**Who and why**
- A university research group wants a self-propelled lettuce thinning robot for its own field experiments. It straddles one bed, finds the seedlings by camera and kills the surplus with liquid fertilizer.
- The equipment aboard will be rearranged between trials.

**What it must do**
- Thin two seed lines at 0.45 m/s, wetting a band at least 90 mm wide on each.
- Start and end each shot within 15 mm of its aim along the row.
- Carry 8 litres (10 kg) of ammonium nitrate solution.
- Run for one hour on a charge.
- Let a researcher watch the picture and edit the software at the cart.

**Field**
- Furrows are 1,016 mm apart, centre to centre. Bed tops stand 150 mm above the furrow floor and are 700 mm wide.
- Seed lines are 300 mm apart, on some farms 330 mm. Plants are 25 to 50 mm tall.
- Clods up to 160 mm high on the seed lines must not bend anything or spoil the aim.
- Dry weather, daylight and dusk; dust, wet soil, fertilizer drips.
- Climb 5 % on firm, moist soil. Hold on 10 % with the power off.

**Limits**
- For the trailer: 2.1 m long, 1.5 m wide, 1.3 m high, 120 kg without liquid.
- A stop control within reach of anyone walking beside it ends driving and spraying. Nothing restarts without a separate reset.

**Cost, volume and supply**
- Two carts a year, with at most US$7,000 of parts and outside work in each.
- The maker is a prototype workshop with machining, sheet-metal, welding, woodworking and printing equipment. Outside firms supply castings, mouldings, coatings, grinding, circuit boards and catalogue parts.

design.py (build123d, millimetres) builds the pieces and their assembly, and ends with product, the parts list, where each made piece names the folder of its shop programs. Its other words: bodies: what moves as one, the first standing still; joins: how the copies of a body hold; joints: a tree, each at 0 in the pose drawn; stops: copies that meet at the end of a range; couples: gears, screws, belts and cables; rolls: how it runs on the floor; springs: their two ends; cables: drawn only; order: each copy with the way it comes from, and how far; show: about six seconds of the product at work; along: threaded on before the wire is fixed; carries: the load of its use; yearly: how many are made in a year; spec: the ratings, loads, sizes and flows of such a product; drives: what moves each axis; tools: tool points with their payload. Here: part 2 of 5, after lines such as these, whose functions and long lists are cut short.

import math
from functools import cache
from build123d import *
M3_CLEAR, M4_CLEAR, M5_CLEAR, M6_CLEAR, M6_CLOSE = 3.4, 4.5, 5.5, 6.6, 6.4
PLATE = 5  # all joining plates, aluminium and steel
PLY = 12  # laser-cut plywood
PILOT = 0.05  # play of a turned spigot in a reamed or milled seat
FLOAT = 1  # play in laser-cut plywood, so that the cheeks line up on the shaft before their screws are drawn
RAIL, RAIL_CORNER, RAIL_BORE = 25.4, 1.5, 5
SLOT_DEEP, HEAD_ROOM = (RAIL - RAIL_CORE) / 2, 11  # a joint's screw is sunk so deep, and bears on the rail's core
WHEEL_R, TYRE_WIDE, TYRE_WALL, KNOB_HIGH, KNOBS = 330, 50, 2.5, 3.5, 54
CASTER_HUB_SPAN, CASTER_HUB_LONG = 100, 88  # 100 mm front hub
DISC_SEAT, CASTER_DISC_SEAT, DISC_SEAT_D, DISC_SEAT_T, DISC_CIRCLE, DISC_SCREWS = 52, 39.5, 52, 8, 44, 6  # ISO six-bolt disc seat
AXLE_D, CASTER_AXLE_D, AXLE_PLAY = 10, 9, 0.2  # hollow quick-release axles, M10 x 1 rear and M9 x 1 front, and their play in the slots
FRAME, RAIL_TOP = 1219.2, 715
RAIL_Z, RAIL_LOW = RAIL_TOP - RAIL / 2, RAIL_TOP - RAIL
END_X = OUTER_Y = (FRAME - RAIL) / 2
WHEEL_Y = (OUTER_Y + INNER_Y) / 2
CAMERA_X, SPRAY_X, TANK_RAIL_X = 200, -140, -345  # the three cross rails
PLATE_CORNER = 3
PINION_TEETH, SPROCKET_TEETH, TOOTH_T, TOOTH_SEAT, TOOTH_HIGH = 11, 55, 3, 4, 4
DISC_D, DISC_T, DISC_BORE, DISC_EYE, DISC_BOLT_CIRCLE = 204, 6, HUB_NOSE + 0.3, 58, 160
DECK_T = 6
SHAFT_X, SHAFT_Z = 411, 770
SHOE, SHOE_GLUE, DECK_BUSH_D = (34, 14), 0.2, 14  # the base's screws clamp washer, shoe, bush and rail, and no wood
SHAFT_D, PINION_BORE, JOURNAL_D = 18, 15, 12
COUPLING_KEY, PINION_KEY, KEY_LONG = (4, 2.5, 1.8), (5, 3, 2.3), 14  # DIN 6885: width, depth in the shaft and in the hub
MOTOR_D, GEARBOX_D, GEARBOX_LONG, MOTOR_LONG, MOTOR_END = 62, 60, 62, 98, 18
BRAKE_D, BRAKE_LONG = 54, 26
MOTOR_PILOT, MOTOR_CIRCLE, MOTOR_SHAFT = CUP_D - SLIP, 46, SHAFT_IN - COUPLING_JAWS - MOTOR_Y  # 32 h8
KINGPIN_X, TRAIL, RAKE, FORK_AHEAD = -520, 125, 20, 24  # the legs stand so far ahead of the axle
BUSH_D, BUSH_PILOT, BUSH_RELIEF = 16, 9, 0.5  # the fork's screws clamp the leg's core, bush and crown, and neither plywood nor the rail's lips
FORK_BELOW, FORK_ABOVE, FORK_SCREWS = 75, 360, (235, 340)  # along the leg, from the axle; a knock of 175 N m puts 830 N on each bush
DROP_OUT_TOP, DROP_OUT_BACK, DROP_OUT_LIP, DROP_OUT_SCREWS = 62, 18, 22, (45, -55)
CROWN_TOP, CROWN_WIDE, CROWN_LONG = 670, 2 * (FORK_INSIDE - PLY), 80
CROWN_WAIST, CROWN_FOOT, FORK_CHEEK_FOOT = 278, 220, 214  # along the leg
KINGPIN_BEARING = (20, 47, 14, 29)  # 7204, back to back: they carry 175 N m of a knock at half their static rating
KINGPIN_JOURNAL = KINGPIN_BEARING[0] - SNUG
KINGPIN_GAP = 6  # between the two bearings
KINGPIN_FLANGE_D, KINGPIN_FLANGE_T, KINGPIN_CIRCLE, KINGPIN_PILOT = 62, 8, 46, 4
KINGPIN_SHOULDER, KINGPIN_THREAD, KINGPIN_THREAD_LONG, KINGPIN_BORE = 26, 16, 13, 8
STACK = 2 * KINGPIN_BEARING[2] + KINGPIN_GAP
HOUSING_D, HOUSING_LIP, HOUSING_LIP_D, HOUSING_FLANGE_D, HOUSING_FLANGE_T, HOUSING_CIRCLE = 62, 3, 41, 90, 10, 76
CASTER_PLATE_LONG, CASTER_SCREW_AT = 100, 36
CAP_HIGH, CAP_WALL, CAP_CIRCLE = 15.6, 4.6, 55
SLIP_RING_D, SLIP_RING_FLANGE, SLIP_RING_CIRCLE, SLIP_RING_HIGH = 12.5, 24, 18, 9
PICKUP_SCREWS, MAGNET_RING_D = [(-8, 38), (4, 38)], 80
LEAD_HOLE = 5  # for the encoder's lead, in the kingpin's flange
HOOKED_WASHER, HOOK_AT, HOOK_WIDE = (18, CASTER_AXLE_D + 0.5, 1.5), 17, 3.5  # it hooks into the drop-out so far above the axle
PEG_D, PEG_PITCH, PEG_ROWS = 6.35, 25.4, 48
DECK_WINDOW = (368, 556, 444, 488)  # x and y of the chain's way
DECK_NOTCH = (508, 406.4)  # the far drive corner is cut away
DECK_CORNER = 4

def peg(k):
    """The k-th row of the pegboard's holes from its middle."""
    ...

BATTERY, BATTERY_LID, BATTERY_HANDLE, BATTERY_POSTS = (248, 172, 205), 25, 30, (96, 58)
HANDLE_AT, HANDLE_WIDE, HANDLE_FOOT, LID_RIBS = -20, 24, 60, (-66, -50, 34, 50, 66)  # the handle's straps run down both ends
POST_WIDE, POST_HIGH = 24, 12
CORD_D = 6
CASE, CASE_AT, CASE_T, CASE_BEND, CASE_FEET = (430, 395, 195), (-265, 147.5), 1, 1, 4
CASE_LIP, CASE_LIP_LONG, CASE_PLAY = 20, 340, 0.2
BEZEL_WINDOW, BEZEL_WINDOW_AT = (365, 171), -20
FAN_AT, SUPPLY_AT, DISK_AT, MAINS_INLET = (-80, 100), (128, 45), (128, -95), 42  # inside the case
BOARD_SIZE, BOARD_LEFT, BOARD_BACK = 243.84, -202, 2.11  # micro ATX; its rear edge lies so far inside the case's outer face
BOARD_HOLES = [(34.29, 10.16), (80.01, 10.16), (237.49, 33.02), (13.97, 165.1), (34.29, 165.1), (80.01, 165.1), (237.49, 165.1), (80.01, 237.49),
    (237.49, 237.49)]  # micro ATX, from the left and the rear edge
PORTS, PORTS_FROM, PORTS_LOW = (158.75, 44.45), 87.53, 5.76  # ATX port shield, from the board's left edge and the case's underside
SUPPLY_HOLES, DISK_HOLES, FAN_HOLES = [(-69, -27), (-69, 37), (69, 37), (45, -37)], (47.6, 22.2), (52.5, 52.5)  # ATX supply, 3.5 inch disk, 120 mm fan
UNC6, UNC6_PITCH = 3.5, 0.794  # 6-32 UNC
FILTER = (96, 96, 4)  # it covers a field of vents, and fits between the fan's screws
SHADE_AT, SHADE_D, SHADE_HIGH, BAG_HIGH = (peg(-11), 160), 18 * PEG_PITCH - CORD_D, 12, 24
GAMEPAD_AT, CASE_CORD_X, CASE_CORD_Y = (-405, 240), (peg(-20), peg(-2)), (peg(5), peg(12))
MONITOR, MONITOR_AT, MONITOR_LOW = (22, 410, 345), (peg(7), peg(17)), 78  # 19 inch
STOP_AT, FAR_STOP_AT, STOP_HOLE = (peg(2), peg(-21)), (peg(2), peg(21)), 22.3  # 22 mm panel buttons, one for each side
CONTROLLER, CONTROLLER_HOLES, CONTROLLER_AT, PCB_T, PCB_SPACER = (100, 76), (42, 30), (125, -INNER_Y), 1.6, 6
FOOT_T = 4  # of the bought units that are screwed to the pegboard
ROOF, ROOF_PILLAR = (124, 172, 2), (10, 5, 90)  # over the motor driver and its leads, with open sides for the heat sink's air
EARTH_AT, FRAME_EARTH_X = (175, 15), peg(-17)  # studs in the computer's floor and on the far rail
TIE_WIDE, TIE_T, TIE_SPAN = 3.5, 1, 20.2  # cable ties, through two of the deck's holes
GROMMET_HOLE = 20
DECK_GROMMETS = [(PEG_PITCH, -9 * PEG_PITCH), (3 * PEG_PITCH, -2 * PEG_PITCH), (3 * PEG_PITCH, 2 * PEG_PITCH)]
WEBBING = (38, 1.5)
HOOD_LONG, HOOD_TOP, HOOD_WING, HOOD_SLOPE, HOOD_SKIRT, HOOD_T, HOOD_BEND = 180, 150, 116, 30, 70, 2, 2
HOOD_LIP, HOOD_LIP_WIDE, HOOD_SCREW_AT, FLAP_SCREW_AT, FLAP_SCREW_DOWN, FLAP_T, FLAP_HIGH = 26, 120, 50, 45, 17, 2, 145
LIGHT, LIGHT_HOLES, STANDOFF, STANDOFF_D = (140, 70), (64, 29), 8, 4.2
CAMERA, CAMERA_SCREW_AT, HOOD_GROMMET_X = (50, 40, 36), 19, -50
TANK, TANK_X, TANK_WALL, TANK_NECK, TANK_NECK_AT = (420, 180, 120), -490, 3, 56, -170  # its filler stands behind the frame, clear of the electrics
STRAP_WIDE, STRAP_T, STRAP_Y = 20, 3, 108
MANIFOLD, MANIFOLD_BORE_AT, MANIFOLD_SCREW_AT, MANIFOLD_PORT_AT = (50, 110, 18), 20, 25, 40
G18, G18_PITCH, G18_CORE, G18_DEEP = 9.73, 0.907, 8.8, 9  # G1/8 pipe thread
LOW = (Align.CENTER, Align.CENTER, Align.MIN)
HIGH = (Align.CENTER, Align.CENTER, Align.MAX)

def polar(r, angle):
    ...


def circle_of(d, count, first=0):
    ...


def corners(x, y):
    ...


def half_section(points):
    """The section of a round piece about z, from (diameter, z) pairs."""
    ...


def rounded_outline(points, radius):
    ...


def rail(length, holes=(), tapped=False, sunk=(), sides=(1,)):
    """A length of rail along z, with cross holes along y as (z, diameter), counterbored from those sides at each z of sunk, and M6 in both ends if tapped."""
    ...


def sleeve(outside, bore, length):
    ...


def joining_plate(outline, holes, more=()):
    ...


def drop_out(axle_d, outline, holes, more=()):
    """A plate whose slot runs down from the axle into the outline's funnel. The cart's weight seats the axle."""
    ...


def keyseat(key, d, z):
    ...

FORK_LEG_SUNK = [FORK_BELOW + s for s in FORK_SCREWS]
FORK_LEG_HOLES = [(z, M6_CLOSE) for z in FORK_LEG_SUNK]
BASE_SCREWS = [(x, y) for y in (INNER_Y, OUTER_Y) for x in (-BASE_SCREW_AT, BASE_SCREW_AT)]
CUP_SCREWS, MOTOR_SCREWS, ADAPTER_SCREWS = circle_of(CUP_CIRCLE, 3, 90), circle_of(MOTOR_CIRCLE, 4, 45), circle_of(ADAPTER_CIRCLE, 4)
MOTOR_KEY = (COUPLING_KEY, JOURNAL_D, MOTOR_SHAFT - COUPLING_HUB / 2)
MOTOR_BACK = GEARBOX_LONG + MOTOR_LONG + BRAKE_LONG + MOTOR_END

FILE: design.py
def make_gearmotor():
    """Planetary gearbox, motor, brake and encoder cap behind the face z = 0."""
    brake = -GEARBOX_LONG - MOTOR_LONG
    with BuildPart() as motor:
        revolve(half_section([(0, -20), (JOURNAL_D + 0.2, -20), (JOURNAL_D + 0.2, 3), (MOTOR_PILOT, 3), (MOTOR_PILOT, 0), (GEARBOX_D, 0),
            (GEARBOX_D, -GEARBOX_LONG + 3), (GEARBOX_D - 4, -GEARBOX_LONG + 3), (GEARBOX_D - 4, -GEARBOX_LONG), (MOTOR_D, -GEARBOX_LONG), (MOTOR_D, brake),
            (BRAKE_D, brake), (BRAKE_D, brake - BRAKE_LONG), (44, brake - BRAKE_LONG), (42, -MOTOR_BACK), (0, -MOTOR_BACK)]), Axis.Z)
        with Locations((BRAKE_D / 2, 0, brake - BRAKE_LONG / 2)):
            Box(40, 12, 3)  # the brake's hand release, for pushing the cart
        with Locations(*MOTOR_SCREWS):
            Cylinder(2.5, 10, align=HIGH, mode=Mode.SUBTRACT)
    return motor.part


def make_motor_shaft():
    with BuildPart() as shaft:
        with Locations((0, 0, -20)):
            Cylinder(JOURNAL_D / 2, MOTOR_SHAFT + 20, align=LOW)
        extrude(keyseat(*MOTOR_KEY), COUPLING_KEY[0], mode=Mode.SUBTRACT)
    return shaft.part


# ======== Casters; x from the kingpin, z from the floor
def on_fork(along, ahead=0):
    """x and z of a point so far up the fork's leg from the axle, and so far ahead of its centre line."""
    up, forward = Vector(polar(along, 90 - RAKE)), Vector(polar(FORK_AHEAD + ahead, -RAKE))
    return (-TRAIL + up.X + forward.X, WHEEL_R + up.Y + forward.Y)


FORK_HOLES = [on_fork(s) for s in FORK_SCREWS]
CROWN_KNEE = CROWN_TOP - 30  # down to here the crown's sides keep their full length
CROWN_SIDE = [(CROWN_LONG / 2, CROWN_KNEE), on_fork(CROWN_FOOT, 15), on_fork(CROWN_FOOT, -15), on_fork(CROWN_WAIST, -15), (-CROWN_LONG / 2, CROWN_KNEE)]
KINGPIN_SCREWS, HOUSING_SCREWS, CAP_SCREWS = circle_of(KINGPIN_CIRCLE, 4, 45), circle_of(HOUSING_CIRCLE, 4, 45), circle_of(CAP_CIRCLE, 2, 90)
CASTER_PLATE_SCREWS = corners(CASTER_SCREW_AT, OUTER_Y - WHEEL_Y)


def make_fork_leg():
    """Counterbored to its core from both sides, for the bushes and for the screws' heads."""
    return rail(FORK_BELOW + FORK_ABOVE, FORK_LEG_HOLES, sunk=FORK_LEG_SUNK, sides=(1, -1))


def make_fork_cheek():
    outline = [(CROWN_LONG / 2, CROWN_TOP), on_fork(FORK_CHEEK_FOOT, 34), on_fork(FORK_CHEEK_FOOT, -14), on_fork(FORK_ABOVE + 1, -14)]
    with BuildPart() as cheek:
        extrude(rounded_outline(outline, PLATE_CORNER), PLY, dir=(0, 0, 1))
        with Locations(*FORK_HOLES):
            Hole((BUSH_D + FLOAT) / 2)
    return cheek.part


BUSH_BODY, BUSH_LONG, BUSH_BELOW = PLY - BUSH_RELIEF, PLY + SLOT_DEEP, PLATE - BUSH_RELIEF
BUSH_FOOT = [(BUSH_PILOT - PILOT - 0.6, -BUSH_BELOW), (BUSH_PILOT - PILOT, 0.3 - BUSH_BELOW), (BUSH_PILOT - PILOT, 0)]
BUSH_NOSE = [(HEAD_ROOM - PILOT - 0.6, BUSH_LONG), (HEAD_ROOM - PILOT, BUSH_LONG - 0.3), (HEAD_ROOM - PILOT, BUSH_BODY)]


def make_fork_bush():
    """z = 0 lies on the crown. Its foot fits a reamed hole there; its nose fits the leg's counterbore, and bears on the core."""
    with BuildPart() as bush:
        revolve(half_section([(M6_CLOSE, -BUSH_BELOW), *BUSH_FOOT, (BUSH_D, 0), (BUSH_D, BUSH_BODY), *reversed(BUSH_NOSE), (M6_CLOSE, BUSH_LONG)]), Axis.Z)
    return bush.part


DROP_OUT_HOLES = [(FORK_AHEAD, along) for along in DROP_OUT_SCREWS]


def make_drop_out():
    """x ahead and y up the leg, from the axle; its foot is set flush with the leg's."""
    front, rear = FORK_AHEAD + RAIL / 2, FORK_AHEAD - RAIL / 2
    outline = [(front, -FORK_BELOW), (front, DROP_OUT_TOP), (-DROP_OUT_BACK, DROP_OUT_TOP), (-DROP_OUT_BACK, -DROP_OUT_LIP), (-DROP_OUT_BACK / 2, -DROP_OUT_LIP),
        (0, CASTER_AXLE_D / 2), (rear, -DROP_OUT_LIP - 7), (rear, -FORK_BELOW)]
    return drop_out(CASTER_AXLE_D, outline, DROP_OUT_HOLES, [*[(p, M3_CLEAR) for p in PICKUP_SCREWS], ((0, HOOK_AT), M4_CLEAR)])


def folded(points, thick, radius):
    """The section of a bent sheet whose middle runs through the points."""
    with BuildSketch() as section:
        with BuildLine():
            FilletPolyline(*points, radius=radius + thick / 2)
            offset(amount=thick / 2, side=Side.BOTH, kind=Kind.INTERSECTION)
        make_face()
        for end, inward in ((points[0], points[1]), (points[-1], points[-2])):
            way = Vector(end) - Vector(inward)
            with Locations(Location(end, math.degrees(math.atan2(way.Y, way.X)))):
                Rectangle(thick, 2 * thick, align=(Align.MIN, Align.CENTER), mode=Mode.SUBTRACT)
    return section.sketch


def channel(half, base, tips):
    """The middle line of a U."""
    return [(-half, tips), (-half, base), (half, base), (half, tips)]


def make_hooked_washer():
    """z = 0 lies on the drop-out, and its hook goes into the hole there."""
    outside, bore, thick = HOOKED_WASHER
    with BuildPart() as washer:
        with BuildSketch():
            Circle(outside / 2)
            Rectangle(HOOK_WIDE, HOOK_AT + thick / 2, align=(Align.CENTER, Align.MIN))
            Circle(bore / 2, mode=Mode.SUBTRACT)
        extrude(amount=thick)
        with Locations((0, HOOK_AT, thick)):
            Box(HOOK_WIDE, thick, thick + PLATE - 1, align=HIGH)
    return washer.part


def make_crown():
    """The top of a U that is too deep for the brake."""
    return joining_plate(corners(CROWN_LONG / 2, CROWN_WIDE / 2 - PLATE), KINGPIN_SCREWS, [((0, 0), KINGPIN_BEARING[0] + 0.2)])


def make_crown_side():
    """It ends half way up the crown's edge, and is TIG welded in that open corner and inside. Both sides are then reamed in line."""
    top = CROWN_TOP - PLATE / 2
    with BuildPart() as side:
        extrude(rounded_outline([(CROWN_LONG / 2, top), *CROWN_SIDE, (-CROWN_LONG / 2, top)], PLATE_CORNER), PLATE, dir=(0, 0, 1))
        with Locations(*FORK_HOLES):
            Hole(BUSH_PILOT / 2)
    return side.part


KINGPIN_SEAT = RAIL_LOW - CROWN_TOP  # the lower bearing stands here
KINGPIN_NECK = KINGPIN_SEAT + STACK - 1
KINGPIN_TOP = KINGPIN_NECK + KINGPIN_THREAD_LONG


def kingpin_outline():
    journal, relief = KINGPIN_JOURNAL, KINGPIN_THREAD - 2
    return [(journal - 1, -KINGPIN_PILOT), (journal, 0.5 - KINGPIN_PILOT), (journal, 0), (KINGPIN_FLANGE_D, 0), (KINGPIN_FLANGE_D, KINGPIN_FLANGE_T),
        (KINGPIN_SHOULDER, KINGPIN_FLANGE_T), (KINGPIN_SHOULDER, KINGPIN_SEAT), (journal, KINGPIN_SEAT), (journal, KINGPIN_NECK - 2.5),
        (journal - 1, KINGPIN_NECK - 2), (relief, KINGPIN_NECK - 2), (relief, KINGPIN_NECK + 0.5), (KINGPIN_THREAD, KINGPIN_NECK + 0.5),
        (KINGPIN_THREAD, KINGPIN_TOP - 1), (relief, KINGPIN_TOP)]


def make_kingpin():
    """z = 0 lies on the crown. The encoder's lead enters at +y, above the crown and out of the mud, and runs up the bore."""
    with BuildPart() as kingpin:
        revolve(half_section([(KINGPIN_BORE, -KINGPIN_PILOT), *kingpin_outline(), (KINGPIN_BORE, KINGPIN_TOP)]), Axis.Z)
        with Locations(*KINGPIN_SCREWS):
            Hole(3)
        with Locations((0, 0, KINGPIN_FLANGE_T / 2)):
            Cylinder(LEAD_HOLE / 2, KINGPIN_FLANGE_D, rotation=(-90, 0, 0), align=LOW, mode=Mode.SUBTRACT)
    return kingpin.part


HOUSING_HIGH, CAP_TAP = STACK + HOUSING_LIP, 8


def make_caster_housing():
    seat = KINGPIN_BEARING[1]
    with BuildPart() as housing:
        revolve(half_section([(seat + 1, 0), (HOUSING_FLANGE_D, 0), (HOUSING_FLANGE_D, HOUSING_FLANGE_T), (HOUSING_D, HOUSING_FLANGE_T),
            (HOUSING_D, HOUSING_HIGH - 0.5), (HOUSING_D - 1, HOUSING_HIGH), (HOUSING_LIP_D, HOUSING_HIGH), (HOUSING_LIP_D, STACK), (seat, STACK), (seat, 0.5)]), Axis.Z)
        with Locations(*HOUSING_SCREWS):
            Hole(3)
        with Locations(*[(x, y, HOUSING_HIGH) for x, y in CAP_SCREWS]):
            Hole(1.5, CAP_TAP)
            Hole(1.25, CAP_TAP + 2)
    return housing.part


INNER_SLEEVE, OUTER_SLEEVE = (KINGPIN_SHOULDER, KINGPIN_BEARING[0] + 0.2), (KINGPIN_BEARING[1] - 0.2, HOUSING_LIP_D)


def make_inner_sleeve():
    return sleeve(*INNER_SLEEVE, KINGPIN_GAP)


def make_outer_sleeve():
    return sleeve(*OUTER_SLEEVE, KINGPIN_GAP)


def make_caster_plate():
    return joining_plate(corners(CASTER_PLATE_LONG / 2, OUTER_Y - WHEEL_Y + RAIL / 2), CASTER_PLATE_SCREWS + HOUSING_SCREWS, [((0, 0), HOUSING_LIP_D)])


SLIP_RING_SCREWS = circle_of(SLIP_RING_CIRCLE, 3)


def make_caster_cap():
    """Keeps water and soil off the kingpin's nut and bearing."""
    with BuildPart() as cap:
        Cylinder(HOUSING_D / 2, CAP_HIGH, align=LOW)
        Cylinder(HOUSING_LIP_D / 2, CAP_HIGH - CAP_WALL, align=LOW, mode=Mode.SUBTRACT)
        with Locations(*CAP_SCREWS):
            Hole(M3_CLEAR / 2)
    return cap.part


def make_slip_ring_cap():
    """The near caster's cap, which carries the slip ring."""
    with BuildPart() as cap:
        add(make_caster_cap())
        Hole(SLIP_RING_D / 2 + 0.25)
        with Locations(*SLIP_RING_SCREWS):
            Hole(0.85)
    return cap.part


def make_slip_ring():
    """Flanged capsule; z = 0 lies on the cap."""
    bore, room = KINGPIN_BORE, KINGPIN_BORE + 2.2
    with BuildPart() as ring:
        revolve(half_section([(bore, -CAP_WALL), (SLIP_RING_D, -CAP_WALL), (SLIP_RING_D, 0), (SLIP_RING_FLANGE, 0), (SLIP_RING_FLANGE, 2), (SLIP_RING_D, 2),
            (SLIP_RING_D, SLIP_RING_HIGH), (0, SLIP_RING_HIGH), (0, 4.1), (room, 4.1), (room, -0.1), (bore, -0.1)]), Axis.Z)
        with Locations(*SLIP_RING_SCREWS):
            Hole(1.4)
    return ring.part


ROTOR_STEM = 11


def make_slip_ring_rotor():
    with BuildPart() as rotor:
        Cylinder(KINGPIN_BORE / 2 - 0.1, ROTOR_STEM, align=HIGH)
        Cylinder(KINGPIN_BORE / 2 + 1, 4, align=LOW)
    return rotor.part


def make_magnet_ring():
    with BuildPart() as ring:
        Cylinder(MAGNET_RING_D / 2, TOOTH_T, align=LOW)
        Hole(DISC_BORE / 2)
        with Locations(*circle_of(DISC_CIRCLE, DISC_SCREWS)):
            Hole(M5_CLEAR / 2)
    return ring.part


PICKUP_T = CASTER_HUB_SPAN / 2 - CASTER_DISC_SEAT - TOOTH_T - 1
PICKUP_X, PICKUP_Y = (Vector(PICKUP_SCREWS[0]) + Vector(PICKUP_SCREWS[1])).X / 2, PICKUP_SCREWS[0][1]


def make_pickup():
    """Potted; it reads the magnet ring across 1 mm of air. In the drop-out's x and y, and z = 0 lies on it."""
    with BuildPart() as pickup:
        with Locations((PICKUP_X, PICKUP_Y)):
            Box(22, 16, PICKUP_T, align=LOW)
        with Locations(*PICKUP_SCREWS):
            Cylinder(1.5, PICKUP_T - 0.5, align=LOW, mode=Mode.SUBTRACT)
    return pickup.part


# ======== Deck
def around(centre, offsets):
    return [(centre[0] + x, centre[1] + y) for x, y in offsets]


MOUNT_SCREWS = {s: [(SHAFT_X + x, s * y) for x, y in BASE_SCREWS] for s in (-1, 1)}
CONTROLLER_SCREWS = around(CONTROLLER_AT, corners(*CONTROLLER_HOLES))
DECK_OPENINGS = [  # x, y, diameter
    *[(KINGPIN_X, s * WHEEL_Y, HOUSING_D + 4) for s in (-1, 1)],
    *[(x, y, STOP_HOLE) for x, y in (STOP_AT, FAR_STOP_AT)],
    *[(x, y, GROMMET_HOLE) for x, y in DECK_GROMMETS],
    *[(x, y, DECK_BUSH_D + 0.2) for s in (-1, 1) for x, y in MOUNT_SCREWS[s]],
    *[(x, y, M3_CLEAR) for x, y in CONTROLLER_SCREWS],
]


def deck_outline():
    """With the two windows for the chains; the far one opens into the cut corner."""
    x0, x1, y0, y1 = DECK_WINDOW
    edge, (notch_x, notch_y) = FRAME / 2, DECK_NOTCH
    outside = [(-edge, -edge), (edge, -edge), (edge, notch_y), (notch_x, notch_y), (notch_x, y0), (x0, y0), (x0, y1), (notch_x, y1), (notch_x, edge), (-edge, edge)]
    with BuildSketch() as outline:
        add(rounded_outline(outside, DECK_CORNER))
        with Locations(((x0 + x1) / 2, -(y0 + y1) / 2)):
            RectangleRounded(x1 - x0, y1 - y0, DECK_CORNER, mode=Mode.SUBTRACT)
    return outline.sketch


def peg_holes():
    """The pegboard's grid, less the holes that an opening takes away."""
    x0, x1, y0, y1 = DECK_WINDOW
    rows = [peg(k) for k in range(-PEG_ROWS // 2, PEG_ROWS // 2)]
    return [(x, y) for y in rows for x in rows
            if not (x0 - PEG_D < x < x1 + PEG_D and y0 - PEG_D < abs(y) < y1 + PEG_D) and not (x > DECK_NOTCH[0] - PEG_D and y > DECK_NOTCH[1] - PEG_D)
            and all(math.hypot(x - u, y - v) > d / 2 + PEG_D for u, v, d in DECK_OPENINGS)]


def make_deck():
    """A sheet of stock pegboard, trimmed and opened; here its grid is drilled too"""
    board = deck_outline().face()
    holes = [Wire.make_circle(d / 2, Plane((x, y, 0))) for x, y, d in DECK_OPENINGS + [(x, y, PEG_D) for x, y in peg_holes()]]
    with BuildPart() as deck:
        extrude(Face(board.outer_wire(), [*board.inner_wires(), *holes]), DECK_T, dir=(0, 0, 1), clean=False)
    return deck.part


def make_grommet(panel):
    """z = 0 is the panel's underside, where its tapered lip snaps through."""
    bore, lip = GROMMET_HOLE - 4, GROMMET_HOLE + 4
    with BuildPart() as grommet:
        revolve(half_section([(bore, -2), (GROMMET_HOLE, -2), (lip - 1, 0), (GROMMET_HOLE, 0), (GROMMET_HOLE, panel), (lip, panel), (lip, panel + 2), (bore, panel + 2)]), Axis.Z)
    return grommet.part


# ======== Batteries and power parts; each stands on z = 0
def make_battery():
    (long, wide, high), (post_x, post_y) = BATTERY, BATTERY_POSTS
    with BuildPart() as battery:
        with BuildSketch():
            RectangleRounded(long - 5, wide - 5, 6)
        extrude(amount=high - BATTERY_LID)
        with BuildSketch(Plane.XY.offset(high - BATTERY_LID)):
            RectangleRounded(long, wide, 8)
        extrude(amount=BATTERY_LID)
        with Locations(*[(s * long / 2, y, high - 6) for s in (-1, 1) for y in LID_RIBS]):
            Box(4, 11, BATTERY_LID - 12, align=HIGH, mode=Mode.SUBTRACT)  # pockets between the lid's ribs
        with Locations((0, HANDLE_AT, HANDLE_FOOT)):
            Box(long, HANDLE_WIDE, high - BATTERY_LID - HANDLE_FOOT, align=LOW)
            Box(long + 3, HANDLE_WIDE + 6, 14, align=LOW)  # their lugs
        with Locations((0, -58, high), (0, 45, high)):
            Box(130, 28, CORD_D + 0.2, align=LOW)  # vent caps
        with Locations((post_x, post_y, high), (-post_x, post_y, high)):
            Box(POST_WIDE, POST_WIDE, POST_HIGH, align=LOW)
            Cylinder(4, 22, align=LOW)
        top = high + BATTERY_HANDLE - 2
        handle = folded([(-long / 2 + 8, high - 5), (-70, top), (70, top), (long / 2 - 8, high - 5)], 4, 25)
        extrude(Plane.XZ.offset(-HANDLE_AT) * handle, HANDLE_WIDE / 2, both=True)
    return battery.part


def make_cord(span, high, shoulder=None):
    """Elastic cord over a load, through two of the deck's holes along x, knotted under them. Its half may run over a shoulder's points."""
    half, top, knot = span / 2, high + CORD_D / 2, -DECK_T - 4
    side = [(half, knot), *(shoulder or [(half, top)])]
    with BuildPart() as cord:
        with BuildLine(Plane.XZ) as line:
            FilletPolyline(*[(-x, z) for x, z in side], *reversed(side), radius=CORD_D / 2 + 0.3)
        with BuildSketch(Plane((-half, 0, knot))):
            Circle(CORD_D / 2)
        sweep(path=line.line)
        with Locations((-half, 0, -DECK_T), (half, 0, -DECK_T)):
            Cylinder(CORD_D, 10, align=HIGH)
    return cord.part


def make_cord_tail():
    """The spare end, knotted, that lies on the sun shade and over the cord there; x and y from the cart's middle."""
    knot, lying = (-250, 75), CORD_D / 2
    with BuildPart() as tail:
        with BuildLine() as line:
            Polyline((-334, -40, lying), (*knot, lying))
        with BuildSketch(Plane(line.line @ 0, z_dir=line.line % 0)):
            Circle(CORD_D / 2)
        sweep(path=line.line)
        with BuildLine() as line:
            Spline((*knot, 2 * lying), (-211, CASE_CORD_Y[0], 3.2 * lying), (-149, 244, lying), tangents=((0.5, 0.85, 0.1), (0.5, 0.85, 0)))
        with BuildSketch(Plane(line.line @ 0, z_dir=line.line % 0)):
            Circle(CORD_D / 2)
        sweep(path=line.line)
        with Locations((*knot, 8)):
            Sphere(8)
    return tail.part


LUG_T, LUG_BARREL, LUG_RISE = 2, (8, 10), 0.5  # the barrel's diameter and length, and how far it stands off the seat
SMALL_BARREL = 6  # for the coil's lead


def make_stud_fuse(stud, size, reach, drop=0):
    """It goes under a terminal's nut; its holder stands so far along x, and drops past the terminal's side."""
    with BuildPart() as fuse:
        with BuildSketch():
            Circle(stud + 0.5)
            Rectangle(reach + 1, 1.5 * stud, align=(Align.MIN, Align.CENTER))
        extrude(amount=LUG_T)
        with Locations((reach + size / 2, 0, -drop)):
            Box(size, size, 0.9 * size, align=LOW)
        Hole(stud / 2 + 0.2)
    return fuse.part


def make_ring_lug(stud, barrel=LUG_BARREL[0]):
    """Crimped on a lead, which leaves along x, and sleeved."""
    with BuildPart() as lug:
        with BuildSketch():
            Circle(stud)
            Rectangle(stud + 6, barrel - 1, align=(Align.MIN, Align.CENTER))
            Circle(stud / 2 + 0.2, mode=Mode.SUBTRACT)
        extrude(amount=LUG_T)
        with BuildSketch(Plane.YZ.offset(stud + 2)):
            with Locations((0, barrel / 2 + LUG_RISE)):
                Circle(barrel / 2)
        extrude(amount=LUG_BARREL[1])
    return lug.part


def make_cable_tie(span, deep, bundle):
    """Round something so wide and deep, whose face is z = 0, and over a lead that runs on it along y."""
    with BuildPart() as tie:
        with BuildSketch(Plane.XZ):
            for more, mode in ((TIE_T, Mode.ADD), (0, Mode.SUBTRACT)):
                half = [(span / 2 + more, -deep - more), (span / 2 + more, 0.5 + more), (bundle / 2 + more / 2, bundle + more)]
                Polygon(*half, *[(-x, z) for x, z in reversed(half)], align=None, mode=mode)
        extrude(amount=TIE_WIDE / 2, both=True)
        with Locations((0, 0, -deep)):
            Box(6, 5, 4, align=HIGH)
    return tie.part


def unit_foot(long, wide, screws):
    with BuildSketch() as foot:
        RectangleRounded(long, wide, 5)
        with Locations(*screws):
            Circle(M5_CLEAR / 2, mode=Mode.SUBTRACT)
    return foot.sketch


BREAKER_SCREWS = CONTACTOR_SCREWS = RESET_SCREWS = [(0, -PEG_PITCH), (0, PEG_PITCH)]
FUSES_SCREWS = [(0, -1.5 * PEG_PITCH), (0, 1.5 * PEG_PITCH)]
DRIVER_SCREWS = [(-2 * PEG_PITCH, 0), (2 * PEG_PITCH, 0)]
ROOF_SCREWS = corners(PEG_PITCH, 3 * PEG_PITCH)
INVERTER_SCREWS = [(-2 * PEG_PITCH, -PEG_PITCH), (2 * PEG_PITCH, PEG_PITCH)]
MONITOR_SCREWS = [(-PEG_PITCH, -3 * PEG_PITCH), (-PEG_PITCH, 3 * PEG_PITCH)]


BREAKER_WIDE, BREAKER_HIGH, BREAKER_POLES = 34, 20, 17
CONTACTOR_HIGH, CONTACTOR_POLES, FUSES_HIGH, FUSES_POLES, FUSES_STUD_HIGH = 32, 9, 16, 25, 10
FUSES_STUDS = [(0, -FUSES_POLES), *[(x, FUSES_POLES) for x in (-22, 22, 0)]]  # the feed's, and three on the negative bus bar
TABS, TAB_HIGH = {"coil +": (-24, -9), "coil -": (-24, 9), "hold in": (24, -9), "hold out": (24, 9)}, 14  # the contactor's coil and holding contact


def make_breaker():
    with BuildPart() as breaker:
        extrude(unit_foot(52, 66, BREAKER_SCREWS), FOOT_T)
        Box(52, BREAKER_WIDE, BREAKER_HIGH, align=LOW)
        with Locations((-BREAKER_POLES, 0, BREAKER_HIGH), (BREAKER_POLES, 0, BREAKER_HIGH)):
            Cylinder(3, 10, align=LOW)
        with Locations((0, 0, BREAKER_HIGH)):
            Box(10, 26, 8, align=LOW)  # its lever
    return breaker.part


def make_contactor():
    with BuildPart() as contactor:
        extrude(unit_foot(36, 66, CONTACTOR_SCREWS), FOOT_T)
        Box(36, 34, CONTACTOR_HIGH, align=LOW)
        with Locations((0, -CONTACTOR_POLES, CONTACTOR_HIGH), (0, CONTACTOR_POLES, CONTACTOR_HIGH)):
            Cylinder(3, 8, align=LOW)
        with Locations(*[(x - math.copysign(3, x), y, TAB_HIGH) for x, y in TABS.values()]):
            Box(6, 6, 2)
    return contactor.part


def make_fuse_block():
    with BuildPart() as block:
        extrude(unit_foot(70, 92, FUSES_SCREWS), FOOT_T)
        Box(70, 60, FUSES_HIGH, align=LOW)
        with Locations((0, 0, FUSES_HIGH)):
            with GridLocations(24, 14, 2, 3):
                Box(19, 5, 9, align=LOW)  # blade fuses
            with Locations((28.5, -16)):
                Box(12, 22, 20, align=LOW)  # the pump's relay
            with Locations(*FUSES_STUDS):
                Cylinder(3, FUSES_STUD_HIGH, align=LOW)
    return block.part


def make_reset_button():
    """Shrouded, in its own box; its stroke is left out."""
    with BuildPart() as box:
        extrude(unit_foot(34, 66, RESET_SCREWS), FOOT_T)
        with BuildSketch():
            RectangleRounded(34, 34, 4)
        extrude(amount=22)
        with Locations((0, 0, 22)):
            Cylinder(12, 6, align=LOW)
            Cylinder(10, 6, align=LOW, mode=Mode.SUBTRACT)
            Cylinder(9, 5, align=LOW)
    return box.part


def make_driver_sink():
    with BuildPart() as sink:
        extrude(unit_foot(118, 96, DRIVER_SCREWS), FOOT_T)
        with Locations(*[(0, s * y, 0) for s in (-1, 1) for y in (35, 41, 47)]):
            Box(86, 2, 44, align=LOW)
    return sink.part


def make_driver_board():
    with BuildPart() as board:
        Box(86, 66, 8, align=LOW)
        with Locations((-36, 0, 0)):
            Box(14, 64, 24, align=LOW)  # terminals
        with Locations((10, 0, 0)):
            with GridLocations(24, 21, 2, 3):
                Cylinder(8, 38, align=LOW)
    return board.part


def make_driver_roof():
    with BuildPart() as roof:
        with BuildSketch():
            RectangleRounded(*ROOF[:2], PLATE_CORNER)
            with Locations(*ROOF_SCREWS):
                Circle(M5_CLEAR / 2, mode=Mode.SUBTRACT)
        extrude(amount=ROOF[2])
    return roof.part


def make_stop_button():
    """z = 0 lies on the deck."""
    with BuildPart() as button:
        revolve(half_section([(0, -DECK_T - 10), (22, -DECK_T - 10), (22, 0), (30, 0), (30, 12), (34, 16), (40, 26), (40, 32), (30, 35), (0, 35)]), Axis.Z)
    return button.part


def make_stop_contact():
    """z = 0 bears under the deck. Ring nut and contact block are drawn as one, and the button's stroke is left out"""
    with BuildPart() as block:
        Box(30, 36, 34, align=HIGH)
        Hole(11, 11)
    return block.part


def make_inverter():
    with BuildPart() as inverter:
        extrude(unit_foot(120, 150, INVERTER_SCREWS), FOOT_T)
        with BuildSketch(Plane.XZ):
            with Locations((0, 28)):
                RectangleRounded(86, 54, 6)
        extrude(amount=70, both=True)
    return inverter.part


# ======== Computer: a tower case on its side, front to -y; z = 0 is its underside
CASE_X, CASE_Y, CASE_HIGH = CASE[0] / 2, CASE[1] / 2, CASE[2]
LIP_X = CASE_X - CASE_T - CASE_PLAY  # the outside of the tray's lips
TRAY_X, WALL_HIGH = LIP_X - CASE_T - CASE_BEND - 1, CASE_HIGH - CASE_T
CASE_PILOT = 2.7
COVER_SCREWS = [(y, 12) for y in (-140, 140)]
BOARD_REAR = CASE_Y - BOARD_BACK
BOARD_AT = (BOARD_LEFT + BOARD_SIZE / 2, BOARD_REAR - BOARD_SIZE / 2)
BOARD_SCREWS = [(BOARD_LEFT + x, BOARD_REAR - y) for x, y in BOARD_HOLES]
DISK_SCREWS, FAN_SCREWS, SUPPLY_SCREWS = around(DISK_AT, corners(*DISK_HOLES)), around(FAN_AT, corners(*FAN_HOLES)), around(SUPPLY_AT, SUPPLY_HOLES)
BEZEL_SCREWS = [(x, z) for x in (-CASE_X + 10, CASE_X - 20) for z in (30, CASE_HIGH - 30)]
PORTS_AT = (BOARD_LEFT + PORTS_FROM + PORTS[0] / 2, PORTS_LOW + PORTS[1] / 2)
PLUG_NOSE, PLUG_HIGH, PLUG_TAIL = (22, 15, 15), 26, 38  # IEC C13


def vents(centre):
    with BuildSketch() as slots:
        with Locations(centre):
            with GridLocations(12, 0, 8, 1):
                SlotOverall(90, 7, rotation=90)
    return slots.sketch


def circles(points, d):
    with BuildSketch() as holes:
        with Locations(*points):
            Circle(d / 2)
    return holes.sketch


def front_cuts():
    """What the tray's front wall has cut out, in x and z."""
    return vents(FAN_AT) + circles(FAN_SCREWS + BEZEL_SCREWS, M4_CLEAR)


def rear_cuts():
    with BuildSketch() as cuts:
        add(vents((PORTS_AT[0], 125)) + circles(SUPPLY_SCREWS, M4_CLEAR))
        with Locations(PORTS_AT):
            Rectangle(*PORTS)
        with Locations(SUPPLY_AT):
            RectangleRounded(124, 58, 4)
    return cuts.sketch


def floor_cuts():
    return circles([*DISK_SCREWS, EARTH_AT], M4_CLEAR)


TRAY_PATH, LIP_PATH = channel(CASE_Y - CASE_T / 2, CASE_T / 2, WALL_HIGH), channel(LIP_X - CASE_T / 2, CASE_T / 2, CASE_LIP)
COVER_PATH = channel(CASE_X - CASE_T / 2, CASE_HIGH - CASE_T / 2, 0)


def make_case_tray():
    with BuildPart() as tray:
        extrude(Plane.YZ * folded(TRAY_PATH, CASE_T, CASE_BEND), TRAY_X, both=True)
        extrude(Plane.XZ * folded(LIP_PATH, CASE_T, CASE_BEND), CASE_LIP_LONG / 2, both=True)
        extrude(Plane.XZ.offset(CASE_Y) * front_cuts(), CASE_T, both=True, mode=Mode.SUBTRACT)
        extrude(Plane.XZ.offset(-CASE_Y) * rear_cuts(), CASE_T, both=True, mode=Mode.SUBTRACT)
        extrude(floor_cuts(), CASE_T, mode=Mode.SUBTRACT)
        extrude(circles(BOARD_SCREWS, 6), STANDOFF)
        extrude(circles(BOARD_SCREWS, 3), STANDOFF, mode=Mode.SUBTRACT)
        extrude(Plane.YZ * circles(COVER_SCREWS, CASE_PILOT), CASE_X, both=True, mode=Mode.SUBTRACT)
    return tray.part


def make_case_cover():
    with BuildPart() as cover:
        extrude(Plane.XZ * folded(COVER_PATH, CASE_T, CASE_BEND), CASE_Y, both=True)
        extrude(Plane.YZ * circles(COVER_SCREWS, M4_CLEAR), CASE_X, both=True, mode=Mode.SUBTRACT)
    return cover.part


def make_case_bezel():
    with BuildPart() as bezel:
        with BuildSketch():
            with Locations((0, CASE_HIGH / 2)):
                RectangleRounded(CASE[0], CASE_HIGH, PLATE_CORNER)
            with Locations((BEZEL_WINDOW_AT + 3, CASE_HIGH / 2)):
                RectangleRounded(*BEZEL_WINDOW, PLATE_CORNER, mode=Mode.SUBTRACT)
        extrude(amount=PLATE)
        with Locations(*BEZEL_SCREWS):
            Hole(2)
    return bezel.part


def make_motherboard():
    """Micro ATX, with its processor's cooler, memory and ports."""
    with BuildPart() as board:
        Box(BOARD_SIZE, BOARD_SIZE, PCB_T, align=LOW)
        with Locations(*[(x - BOARD_AT[0], y - BOARD_AT[1]) for x, y in BOARD_SCREWS]):
            Hole(2)
        with Locations((-25, 20, PCB_T)):
            Box(84, 84, 12, align=LOW)
            with GridLocations(7, 0, 12, 1):
                Box(2, 84, 55, align=LOW)
        with Locations((-25, -60, PCB_T), (-25, -72, PCB_T)):
            Box(134, 5, 32, align=LOW)
        with Locations((PORTS_AT[0] - BOARD_AT[0], BOARD_SIZE / 2 - 14, PCB_T)):
            Box(PORTS[0] - 14, 28, 38, align=LOW)
        with Locations((60, -105, PCB_T)):
            Box(52, 10, 14, align=LOW)
    return board.part


def make_power_supply():
    """z = 0 lies on the case's rear wall, and y looks down."""
    with BuildPart() as supply:
        Box(150, 86, 140, align=HIGH)
        with Locations(*[(x, -z) for x, z in SUPPLY_HOLES]):
            Hole(UNC6 / 2, 8)
        with Locations((-20, 0, 0)):
            Hole(28, 3)
        with Locations((MAINS_INLET, 0, 0)):
            Box(*PLUG_NOSE, align=HIGH, mode=Mode.SUBTRACT)
    return supply.part


def make_mains_plug():
    """Angled, since the far battery stands 52 mm behind the case; its cord leaves toward -x."""
    with BuildPart() as plug:
        Box(*PLUG_NOSE, align=HIGH)
        with BuildSketch():
            RectangleRounded(26, 20, 4)
        extrude(amount=PLUG_HIGH)
        with Locations((0, 0, PLUG_HIGH - 8)):
            Cylinder(5.5, PLUG_TAIL, rotation=(0, -90, 0), align=LOW)
    return plug.part


def make_disk():
    with BuildPart() as disk:
        with BuildSketch():
            RectangleRounded(101.6, 147, 3)
        extrude(amount=26)
        with Locations(*corners(*DISK_HOLES)):
            Cylinder(UNC6 / 2, 4, align=LOW, mode=Mode.SUBTRACT)
    return disk.part

def make_fan():
    with BuildPart() as fan:
        with BuildSketch():
            RectangleRounded(120, 120, 6)
            Circle(57, mode=Mode.SUBTRACT)
            Circle(21)
            with Locations(*corners(*FAN_HOLES)):
                Circle(M4_CLEAR / 2, mode=Mode.SUBTRACT)
        extrude(amount=25)
        with Locations(*[Rot(Z=k * 360 / 7) * Pos(39, 0, 12.5) * Rot(X=35) for k in range(7)]):
            Box(40, 26, 1.5)
    return fan.part


def make_filter_mat():
    with BuildPart() as mat:
        Box(*FILTER, align=LOW)
    return mat.part


def make_standoff():
    return sleeve(STANDOFF_D, 3, STANDOFF)


def make_foot():
    with BuildPart() as foot:
        Cylinder(10, CASE_FEET, align=HIGH)
    return foot.part


def make_keyboard():
    with BuildPart() as keyboard:
        with BuildSketch():
            RectangleRounded(108, 290, 6)
        extrude(amount=14)
        with Locations((0, 0, 14)):
            with GridLocations(19, 19, 5, 14):
                Box(16, 16, 5, align=LOW)
    return keyboard.part


# ======== Monitor: it looks to -x; z = 0 is the deck
PANEL_X, PANEL_Z = -80, MONITOR_LOW + MONITOR[2] / 2  # its face, from the middle of the stand's foot
PANEL_BACK, POST_X, POST_SEAM = PANEL_X + MONITOR[0] + 36, 52, 128
BAY_TOP, SOCKETS_X, VIDEO_AT, MONITOR_MAINS_AT = MONITOR_LOW + 75, PANEL_BACK - 16, 22, -88
VIDEO_PLUG, VIDEO_NOSE = (16, 36, 42), (8, 24, 7)  # DVI
CREASE, CREASE_ENDS, CREASE_WAIST = 1.5, (190, 165), 120  # an arc down each side of the back


def make_monitor_bezel():
    with BuildPart() as bezel:
        with BuildSketch(Plane.YZ.offset(PANEL_X)):
            with Locations((0, PANEL_Z)):
                RectangleRounded(*MONITOR[1:], 5)
                Rectangle(376, 301, mode=Mode.SUBTRACT)
        extrude(amount=MONITOR[0] - 4)
    return bezel.part


def make_monitor_screen():
    with BuildPart() as screen:
        with Locations((PANEL_X + MONITOR[0] - 11, 0, PANEL_Z)):
            Box(14, 376, 301)
    return screen.part


def make_monitor_back():
    wide, high = MONITOR[1:]
    with BuildPart() as back:
        for x, less, radius in ((PANEL_X + MONITOR[0] - 4, 0, 5), (PANEL_X + MONITOR[0] + 2, 4, 6), (PANEL_X + MONITOR[0] + 8, 44, 14), (PANEL_BACK - 8, 100, 30),
            (PANEL_BACK, 170, 40)):
            with BuildSketch(Plane.YZ.offset(x)):
                with Locations((0, PANEL_Z)):
                    RectangleRounded(wide - less, high - less * 0.8, radius)
        shell = loft(ruled=True)
        with BuildSketch(Plane.YZ.offset(PANEL_BACK)) as creases:
            for s in (-1, 1):
                arc = Edge.make_three_point_arc(*[(s * y, PANEL_Z + z) for y, z in ((CREASE_ENDS[0], CREASE_ENDS[1]), (CREASE_WAIST, 0), (CREASE_ENDS[0], -CREASE_ENDS[1]))])
                SlotArc(arc, 2 * CREASE)
        add(extrude(creases.sketch, PANEL_X + MONITOR[0] - PANEL_BACK, mode=Mode.PRIVATE) - Pos(-CREASE) * shell, mode=Mode.SUBTRACT)
        with BuildSketch(Plane.YZ.offset(PANEL_X + MONITOR[0] + 4)):
            with Locations((0, MONITOR_LOW + high - 25)):
                with GridLocations(8, 0, 39, 1):
                    Rectangle(3.5, 16)  # vents
        extrude(amount=30, mode=Mode.SUBTRACT)
        with Locations((PANEL_BACK, 0, BAY_TOP)):
            Box(56, 240, 150, align=HIGH, mode=Mode.SUBTRACT)  # bay for the plugs
        with Locations((SOCKETS_X, VIDEO_AT, BAY_TOP)):
            Box(*VIDEO_NOSE, align=LOW, mode=Mode.SUBTRACT)
    return back.part


def make_video_plug():
    """Pushed up into its socket as far as z = 0."""
    with BuildPart() as plug:
        Box(*VIDEO_NOSE, align=LOW)
        with BuildSketch():
            RectangleRounded(*VIDEO_PLUG[:2], 3)
        extrude(amount=-28)
        Cylinder(5.5, VIDEO_PLUG[2], align=HIGH)
        with Locations((0, -12.5), (0, 12.5)):
            Cylinder(3, VIDEO_PLUG[2] - 4, align=HIGH)
    return plug.part


def make_monitor_stand():
    """VESA 100 head on a column."""
    with BuildPart() as stand:
        with BuildSketch():
            RectangleRounded(190, 250, 50)
            with Locations(*MONITOR_SCREWS):
                Circle(M5_CLEAR / 2, mode=Mode.SUBTRACT)
        extrude(amount=FOOT_T)
        with BuildSketch():
            with Locations((POST_X - 20, 0)):
                Ellipse(60, 62)
        extrude(amount=14)
        with BuildSketch(Plane.XZ) as side:
            with Locations((POST_X, 0)):
                Rectangle(56, PANEL_Z + 4, align=(Align.CENTER, Align.MIN))
            with Locations((POST_X, PANEL_Z + 4)):
                Circle(28)
        column = extrude(side.sketch, 36, both=True, mode=Mode.PRIVATE).solid()
        add(column.fillet(14, [edge for edge in column.edges() if abs(edge.center().Y) > 35 and edge.center().Z > 1]))
        with BuildSketch(Plane((POST_X, 0, POST_SEAM))):  # where the column slides out for height
            Rectangle(60, 76)
            RectangleRounded(56 - 2 * CREASE, 72 - 2 * CREASE, 14 - CREASE, mode=Mode.SUBTRACT)
        extrude(amount=2 * CREASE, mode=Mode.SUBTRACT)
        with BuildSketch(Plane((POST_X, 0, PANEL_Z + 4), x_dir=(0, 1, 0), z_dir=(1, 0, 1)).offset(20)):
            Ellipse(19, 15)  # cap
        extrude(amount=9)
        with Locations((PANEL_BACK, 0, PANEL_Z)):
            Box(8, 116, 116, align=(Align.MIN, Align.CENTER, Align.CENTER))
            Box(POST_X - PANEL_BACK, 56, 56, align=(Align.MIN, Align.CENTER, Align.CENTER))
        with Locations(Location((POST_X + 28, 0, 75), (0, 90, 0))):
            Cylinder(27, 20)  # cable ring
            Cylinder(18, 24, mode=Mode.SUBTRACT)
    return stand.part


# ======== What lies on the cart
def pad(d, high, edge):
    with BuildPart() as piece:
        with BuildSketch():
            RectangleRounded(d, d - 12, 0.33 * d)
        extrude(amount=high)
        fillet(piece.edges().filter_by(Plane.XY), edge)
    return piece.part


def make_shade_bag():
    return pad(SHADE_D - 10, BAG_HIGH, 8)


def make_sun_shade():
    return pad(SHADE_D, SHADE_HIGH, 5)


def make_gamepad():
    with BuildPart() as gamepad:
        with BuildSketch(Plane.XY.offset(14)):
            SlotOverall(136, 62)
        extrude(amount=26)
        fillet(gamepad.edges().filter_by(Plane.XY), 9)
        for s in (-1, 1):
            with BuildSketch():
                with Locations((s * 54, -16)):
                    SlotOverall(96, 38, rotation=90 + s * 16)
            grip = extrude(amount=33, mode=Mode.PRIVATE)
            add(grip.solid().fillet(13, grip.edges().filter_by(Plane.XY)))
        with Locations((-22, -12, 38), (22, -12, 38)):
            Cylinder(5, 14, align=LOW)
            with Locations((0, 0, 14)):
                Cylinder(10, 5, align=LOW)
        with Locations(*[(x, y, 38) for s in (-1, 1) for x, y in around((s * 42, 8), circle_of(20, 4))]):
            Cylinder(4, 6, align=LOW)
    return gamepad.part


JACKET_TURN = 43  # it lies across the near battery
JACKET = [  # along it, near and far side, underside and top above the deck
    (-232, -56, -16, 128, 164), (-219, -90, 26, 110, 192), (-180, -120, 62, 104, 232), (-146, -132, 82, 108, 256), (-132, -136, 90, 112, 268),
        (-80, -146, 112, 118, 296), (-20, -150, 140, 150, 318),
    (28, -134, 160, 150, 350), (66, -104, 176, 140, 358), (112, -52, 190, 100, 310), (168, 24, 204, 30, 258), (218, 58, 216, -6, 206), (276, 72, 220, -14, 148),
        (336, 88, 204, -10, 90), (376, 114, 174, -4, 46),
]
JACKET_HEMS, HEM_GAP = [(-205, 0, 142, 0), (-200, 0, 160, 0), (-112, 0, 246, 8)], 4  # the cuff's two hems and the collar's fold: where each ends, and its slope


def make_jacket():
    """From the middle of the battery's foot."""
    turned, sections = Rot(Z=JACKET_TURN), []
    for u, v0, v1, z0, z1 in JACKET:
        points = []
        for k in range(24):
            folds = 1 - 0.09 * (1 + math.sin(k * math.pi / 2 + u / 38)) * (1 - abs(math.sin(k * math.pi / 12)) ** 6)
            v, z = (math.copysign(abs(c) ** 0.8, c) * folds for c in polar(1, 15 * k))
            points.append((u, (v0 + v1 + v * (v1 - v0)) / 2, (z0 + z1 + z * (z1 - z0)) / 2))
        sections.append(turned * Wire([Edge.make_spline(points, periodic=True, parameters=list(range(25)))]))
    with BuildPart() as jacket:
        add(Solid.make_loft(sections))
        split(bisect_by=Plane.XY)
        with Locations((16, 6, 0)):
            Box(BATTERY[0] + 48, BATTERY[1] + 28, BATTERY[2] + 28, align=LOW, mode=Mode.SUBTRACT)
        with Locations((0, HANDLE_AT, 0)):
            Box(BATTERY[0] - 20, HANDLE_WIDE + 4, BATTERY[2] + BATTERY_HANDLE, align=LOW, mode=Mode.SUBTRACT)
        for u, v, z, slope in JACKET_HEMS:
            with Locations(turned * Pos(u, v, z) * Rot(Y=slope)):
                Box(120, 300, HEM_GAP, align=(Align.MAX, Align.CENTER, Align.CENTER), mode=Mode.SUBTRACT)
    return jacket.part


def webbing(stations, steps=6):
    """A strap through points (x, y, z above the deck), each with the way that its width lies. At z = 0 it lies on the deck."""
    path = Edge.make_spline([s[:3] for s in stations], parameters=list(range(len(stations)))).geom_adaptor()
    count, lines = steps * (len(stations) - 1), [[], [], [], []]
    for k in range(count + 1):
        station = min(k // steps, len(stations) - 2)
        share = (1 - math.cos(math.pi * (k / steps - station))) / 2
        point, way = Vector(path.Value(k / steps)), Vector(path.DN(k / steps, 1)).normalized()
        flat = way.cross(Vector(stations[station][3]).normalized() * (1 - share) + Vector(stations[station + 1][3]).normalized() * share).normalized()
        section = [point + flat.cross(way) * a + flat * b for a, b in corners(WEBBING[0] / 2, WEBBING[1] / 2)]
        lift = max(0, -min(p.Z for p in section)) if point.Z > -8 and point.X < FRAME / 2 + 4 else 0
        for line, corner in zip(lines, section):
            line.append(corner + Vector(0, 0, lift))
    edges = [Edge.make_spline(line, parameters=list(range(count + 1))) for line in lines]
    sides = [Face.make_surface_from_curves(a, b) for a, b in zip(edges, edges[1:] + edges[:1])]
    ends = [Face(Wire.make_polygon([line[k] for line in lines])) for k in (0, -1)]
    with BuildPart() as strap:
        add(Solid(Shell(sides + ends)).fix())
    return strap.part


ACROSS, UP, DOWN = (0, 1, 0), (0, 0, 1), (0, 0, -1)
EDGE = WEBBING[0] / 2 - 3  # standing on its edge


def make_near_strap():
    """x and y from the cart's middle."""
    return webbing([(628, -278, -228, (-0.5, -1, 0)), (627, -280, -140, (-0.5, -1, 0)), (625, -277, -60, (-0.2, -1, 0)), (618, -272, -4, (0, -1, 0)),
        (590, -272, 8, (0, -1, 0.3)), (550, -285, EDGE, (0, -0.7, 1)), (512, -300, 46, (0.6, -0.2, 1)), (472, -302, 92, (0.6, 1, 0.6)),
        (420, -288, 106, (0.1, 1, 0.3)), (368, -270, 80, ACROSS), (346, -256, 36, (-0.6, 1, 0.2)), (326, -225, EDGE, (-0.5, 0, 1)),
        (330, -185, EDGE + 14, (-0.3, -0.4, 1)), (366, -182, 84, (-0.2, -1, 0.6)), (425, -205, 104, (0, -1, 0.4)), (474, -228, 68, (0.3, -1, 0.5)),
        (510, -248, EDGE + 10, (0.5, 0, 1)), (552, -232, EDGE, UP), (588, -190, EDGE, UP), (575, -140, EDGE, UP), (525, -128, EDGE, UP), (492, -160, EDGE, UP),
        (515, -200, EDGE, UP), (552, -180, EDGE, UP)])


def make_short_strap():
    return webbing([(640, -160, -62, (0, -0.5, -1)), (639, -200, -36, (0, -0.7, -1)), (638, -222, 4, (0.3, -1, -0.3)), (630, -200, 40, (1, -0.2, -0.3)),
        (609, -165, EDGE + 1, DOWN), (606, -112, EDGE, DOWN), (585, -78, EDGE + 6, DOWN), (542, -72, 62, (0, 0.5, -1)), (495, -84, 76, (0, 0.5, -1)),
        (445, -84, 52, DOWN), (395, -80, EDGE, DOWN), (335, -100, EDGE, DOWN), (282, -80, EDGE, DOWN), (275, -30, EDGE, DOWN), (315, -12, EDGE, DOWN),
        (345, -45, EDGE, DOWN), (318, -66, EDGE, DOWN)])


def make_far_strap():
    return webbing([(290, 165, EDGE, UP), (250, 135, EDGE, UP), (200, 150, EDGE, UP), (148, 150, EDGE, UP), (116, 95, EDGE, UP), (118, 25, EDGE, UP),
        (160, -12, EDGE, UP), (215, 5, EDGE, UP), (228, 60, EDGE, UP), (190, 100, EDGE, UP), (155, 65, EDGE, UP), (180, 35, EDGE, UP)])


def make_ratchet_tail():
    return webbing([(350, 258, 0, (0, -1, 0)), (390, 256, 0, (0, -1, 0)), (430, 257, 0, (0, -1, 0)), (470, 262, 0, (0, -1, 0)), (505, 272, 0, (0, -1, 0)),
        (540, 282, 0, (0, -1, 0)), (572, 292, 0, (0, -1, 0)), (602, 302, 2, (0, -1, 0)), (624, 310, -6, (0, -1, 0)), (630, 318, -45, (-0.2, -1, 0)),
        (630, 326, -100, (-0.5, -1, 0)), (630, 332, -158, (-0.5, -1, 0))])


def make_strap_end():
    return webbing([(530, 372, 0, (0, -1, 0)), (565, 372, 0, (0, -1, 0)), (598, 371, 2, (0, -1, 0)), (620, 370, -6, (0, -1, 0)), (624, 370, -24, (0, -1, 0)),
        (622, 370, -42, (0, -1, 0))])


def make_ratchet():
    with BuildPart() as ratchet:
        extrude(Plane.YZ * folded(channel(24, 1.25, 32), 2.5, 2), 60, both=True)
        with Locations((-10, 0, 24)):
            Cylinder(12, 62, rotation=(90, 0, 0))
            with Locations((0, -29, 0), (0, 29, 0)):
                Cylinder(22, 3, rotation=(90, 0, 0))
        with BuildSketch(Plane((0, 0, 37), x_dir=(1, 0, 0.08), z_dir=(-0.08, 0, 1))):
            with Locations((28, 0)):
                RectangleRounded(104, 72, 10)
            with Locations((8, 0)):
                RectangleRounded(96, 42, 8, mode=Mode.SUBTRACT)
        extrude(amount=10)
    return ratchet.part


# ======== Camera head; z = 0 is the hood's top. The camera works by daylight: the hood keeps the sun off its lens, the lamps serve at dusk
HOOD_KNEE = Vector(HOOD_TOP / 2, -HOOD_T / 2)
HOOD_EAVE = HOOD_KNEE + Vector(polar(HOOD_WING, -HOOD_SLOPE))
HOOD_GROMMETS = [(HOOD_GROMMET_X, y) for _, y in DECK_GROMMETS[1:]]
HOOD_SCREWS, CAMERA_SCREWS = [(0, -HOOD_SCREW_AT), (0, HOOD_SCREW_AT)], [(-CAMERA_SCREW_AT, 0), (CAMERA_SCREW_AT, 0)]
HOOD_TOP_HOLES = [(HOOD_SCREWS, M6_CLEAR), (CAMERA_SCREWS, M3_CLEAR), (HOOD_GROMMETS, GROMMET_HOLE)]
HOOD_HALF = [HOOD_KNEE, HOOD_EAVE, HOOD_EAVE - Vector(0, HOOD_SKIRT)]
HOOD_PATH = [(-p.X, p.Y) for p in reversed(HOOD_HALF)] + [(p.X, p.Y) for p in HOOD_HALF]
FLAP_X = HOOD_LONG / 2 + HOOD_T + HOOD_BEND + 1
HOOD_LIP_PATH = channel(FLAP_X - HOOD_T / 2, -HOOD_T / 2, -HOOD_LIP)
FLAP_SCREWS = [(y, -FLAP_SCREW_DOWN) for y in (-FLAP_SCREW_AT, FLAP_SCREW_AT)]


def wing_plane(side):
    """The middle of a wing's outer face, with z into the hood and y up the wing."""
    inward, middle = Vector(polar(1, -90 - HOOD_SLOPE)), (HOOD_KNEE + HOOD_EAVE) / 2
    face = middle - inward * HOOD_T / 2
    return Plane((0, side * face.X, face.Y), x_dir=(side, 0, 0), z_dir=(0, side * inward.X, inward.Y))


def make_hood():
    with BuildPart() as hood:
        extrude(Plane.YZ * folded(HOOD_PATH, HOOD_T, HOOD_BEND), HOOD_LONG / 2, both=True)
        extrude(Plane.XZ * folded(HOOD_LIP_PATH, HOOD_T, HOOD_BEND), HOOD_LIP_WIDE / 2, both=True)
        for points, d in HOOD_TOP_HOLES:
            extrude(circles(points, d), -HOOD_T, mode=Mode.SUBTRACT)
        extrude(Plane.YZ * circles(FLAP_SCREWS, M4_CLEAR), HOOD_LONG, both=True, mode=Mode.SUBTRACT)
        for side in (-1, 1):
            extrude(wing_plane(side) * circles(corners(*LIGHT_HOLES), STANDOFF_D), HOOD_T, mode=Mode.SUBTRACT)
    return hood.part


def make_flap():
    half = [(HOOD_KNEE.X, -1), (HOOD_EAVE.X, HOOD_EAVE.Y), (HOOD_EAVE.X, -FLAP_HIGH)]
    with BuildPart() as flap:
        extrude(rounded_outline(half + [(-y, z) for y, z in reversed(half)], PLATE_CORNER), FLAP_T, dir=(0, 0, 1))
        with Locations(*FLAP_SCREWS):
            Hole(M4_CLEAR / 2)
    return flap.part


def circuit_board(size, holes):
    with BuildPart() as board:
        with BuildSketch():
            Rectangle(*size)
        extrude(amount=PCB_T)
        with Locations(*corners(*holes)):
            Hole(1.6)
    return board.part


def make_light_board():
    return circuit_board(LIGHT, LIGHT_HOLES)


def make_controller_board():
    return circuit_board(CONTROLLER, CONTROLLER_HOLES)


def make_camera():
    with BuildPart() as camera:
        Box(*CAMERA, align=HIGH)
        chamfer(camera.edges().filter_by(Axis.Z), 2)
        with Locations(*CAMERA_SCREWS):
            Hole(1.5, 6)
        with Locations((0, 0, -CAMERA[2])):
            Cylinder(12.7, 6, align=LOW, mode=Mode.SUBTRACT)  # C-mount, 1 inch by 32
    return camera.part


def make_lens():
    with BuildPart() as lens:
        revolve(half_section([(0, 4), (25.4, 4), (25.4, 0), (30, 0), (30, -10), (32, -10), (32, -18), (30, -18), (30, -26), (34, -28), (34, -36), (28, -36),
            (24, -32), (0, -33)]), Axis.Z)
    return lens.part


# ======== Sprayer
G38, G38_PITCH, TANK_BOSS, NECK_HIGH, STRAINER_LONG = 16.66, 1.337, 12, 20, 58  # G3/8 pipe thread
TANK_FRONT = TANK[0] / 2 + TANK_BOSS
TANK_PORTS = {  # each boss's face, and its thread
    "outlet": (Plane((TANK_FRONT, 45, 18), x_dir=(0, 0, -1), z_dir=(1, 0, 0)), G38, G38_PITCH),
    "level": (Plane((TANK_FRONT, 0, 26), z_dir=(1, 0, 0)), G38, G38_PITCH),
    "return": (Plane((TANK_FRONT, -MANIFOLD_PORT_AT, 42), z_dir=(1, 0, 0)), G18, G18_PITCH),
    "drain": (Plane((TANK_NECK_AT, 0, -TANK_BOSS), x_dir=(-1, 0, 0), z_dir=(0, 0, -1)), G38, G38_PITCH),
}
STRAPS_X = (-END_X, TANK_RAIL_X)


def make_tank():
    """z = 0 is its bottom; the straps lie between its ribs."""
    long, wide, high = TANK
    with BuildPart() as tank:
        Box(*TANK, align=LOW)
        fillet(tank.edges(), 10)
        with Locations((TANK_NECK_AT, 0, high - 5)):
            Cylinder(TANK_NECK / 2, NECK_HIGH + 5, align=LOW)
        with Locations(*[face.location for face, _, _ in TANK_PORTS.values()]):
            Cylinder(13, 2 * TANK_BOSS, align=HIGH)
        with Locations(*[(x - TANK_X + s * (STRAP_WIDE / 2 + 3.5), 0, 0) for x in STRAPS_X for s in (-1, 1)]):
            Box(6, wide - 30, STRAP_T, align=HIGH)
        room = Box(long - 2 * TANK_WALL, wide - 2 * TANK_WALL, high - 2 * TANK_WALL, align=LOW, mode=Mode.PRIVATE)
        add(Pos(Z=TANK_WALL) * room.solid().fillet(10 - TANK_WALL, room.edges()), mode=Mode.SUBTRACT)
        with Locations((TANK_NECK_AT, 0, high - 10)):
            Cylinder(TANK_NECK / 2 - TANK_WALL, NECK_HIGH + 10, align=LOW, mode=Mode.SUBTRACT)
        for face, d, _ in TANK_PORTS.values():
            with Locations(face.location):
                Cylinder(d / 2 - 1, 2 * TANK_BOSS, align=HIGH, mode=Mode.SUBTRACT)
                Cylinder(d / 2, TANK_BOSS, align=HIGH, mode=Mode.SUBTRACT)
    return tank.part


def make_tank_lid():
    """Vented; z = 0 bears on the neck."""
    with BuildPart() as lid:
        revolve(half_section([(1, 0), (TANK_NECK, 0), (TANK_NECK, -14), (TANK_NECK + 6, -14), (TANK_NECK + 6, 3), (1, 3)]), Axis.Z)
        with Locations((0, 0, -14)):
            with PolarLocations(TANK_NECK / 2 + 3, 12):
                Box(4, 5, 17, align=LOW)
    return lid.part


STRAP_HOLES = [(-STRAP_Y, 0), (STRAP_Y, 0)]


def tank_strap_path():
    """Its middle line across the tank, from the tank's bottom."""
    half = [(TANK[1] / 2 + STRAP_T / 2, -STRAP_T / 2), (TANK[1] / 2 + STRAP_T / 2, TANK[2] - STRAP_T / 2), (STRAP_Y + STRAP_WIDE / 2, TANK[2] - STRAP_T / 2)]
    return [(-x, z) for x, z in reversed(half)] + half
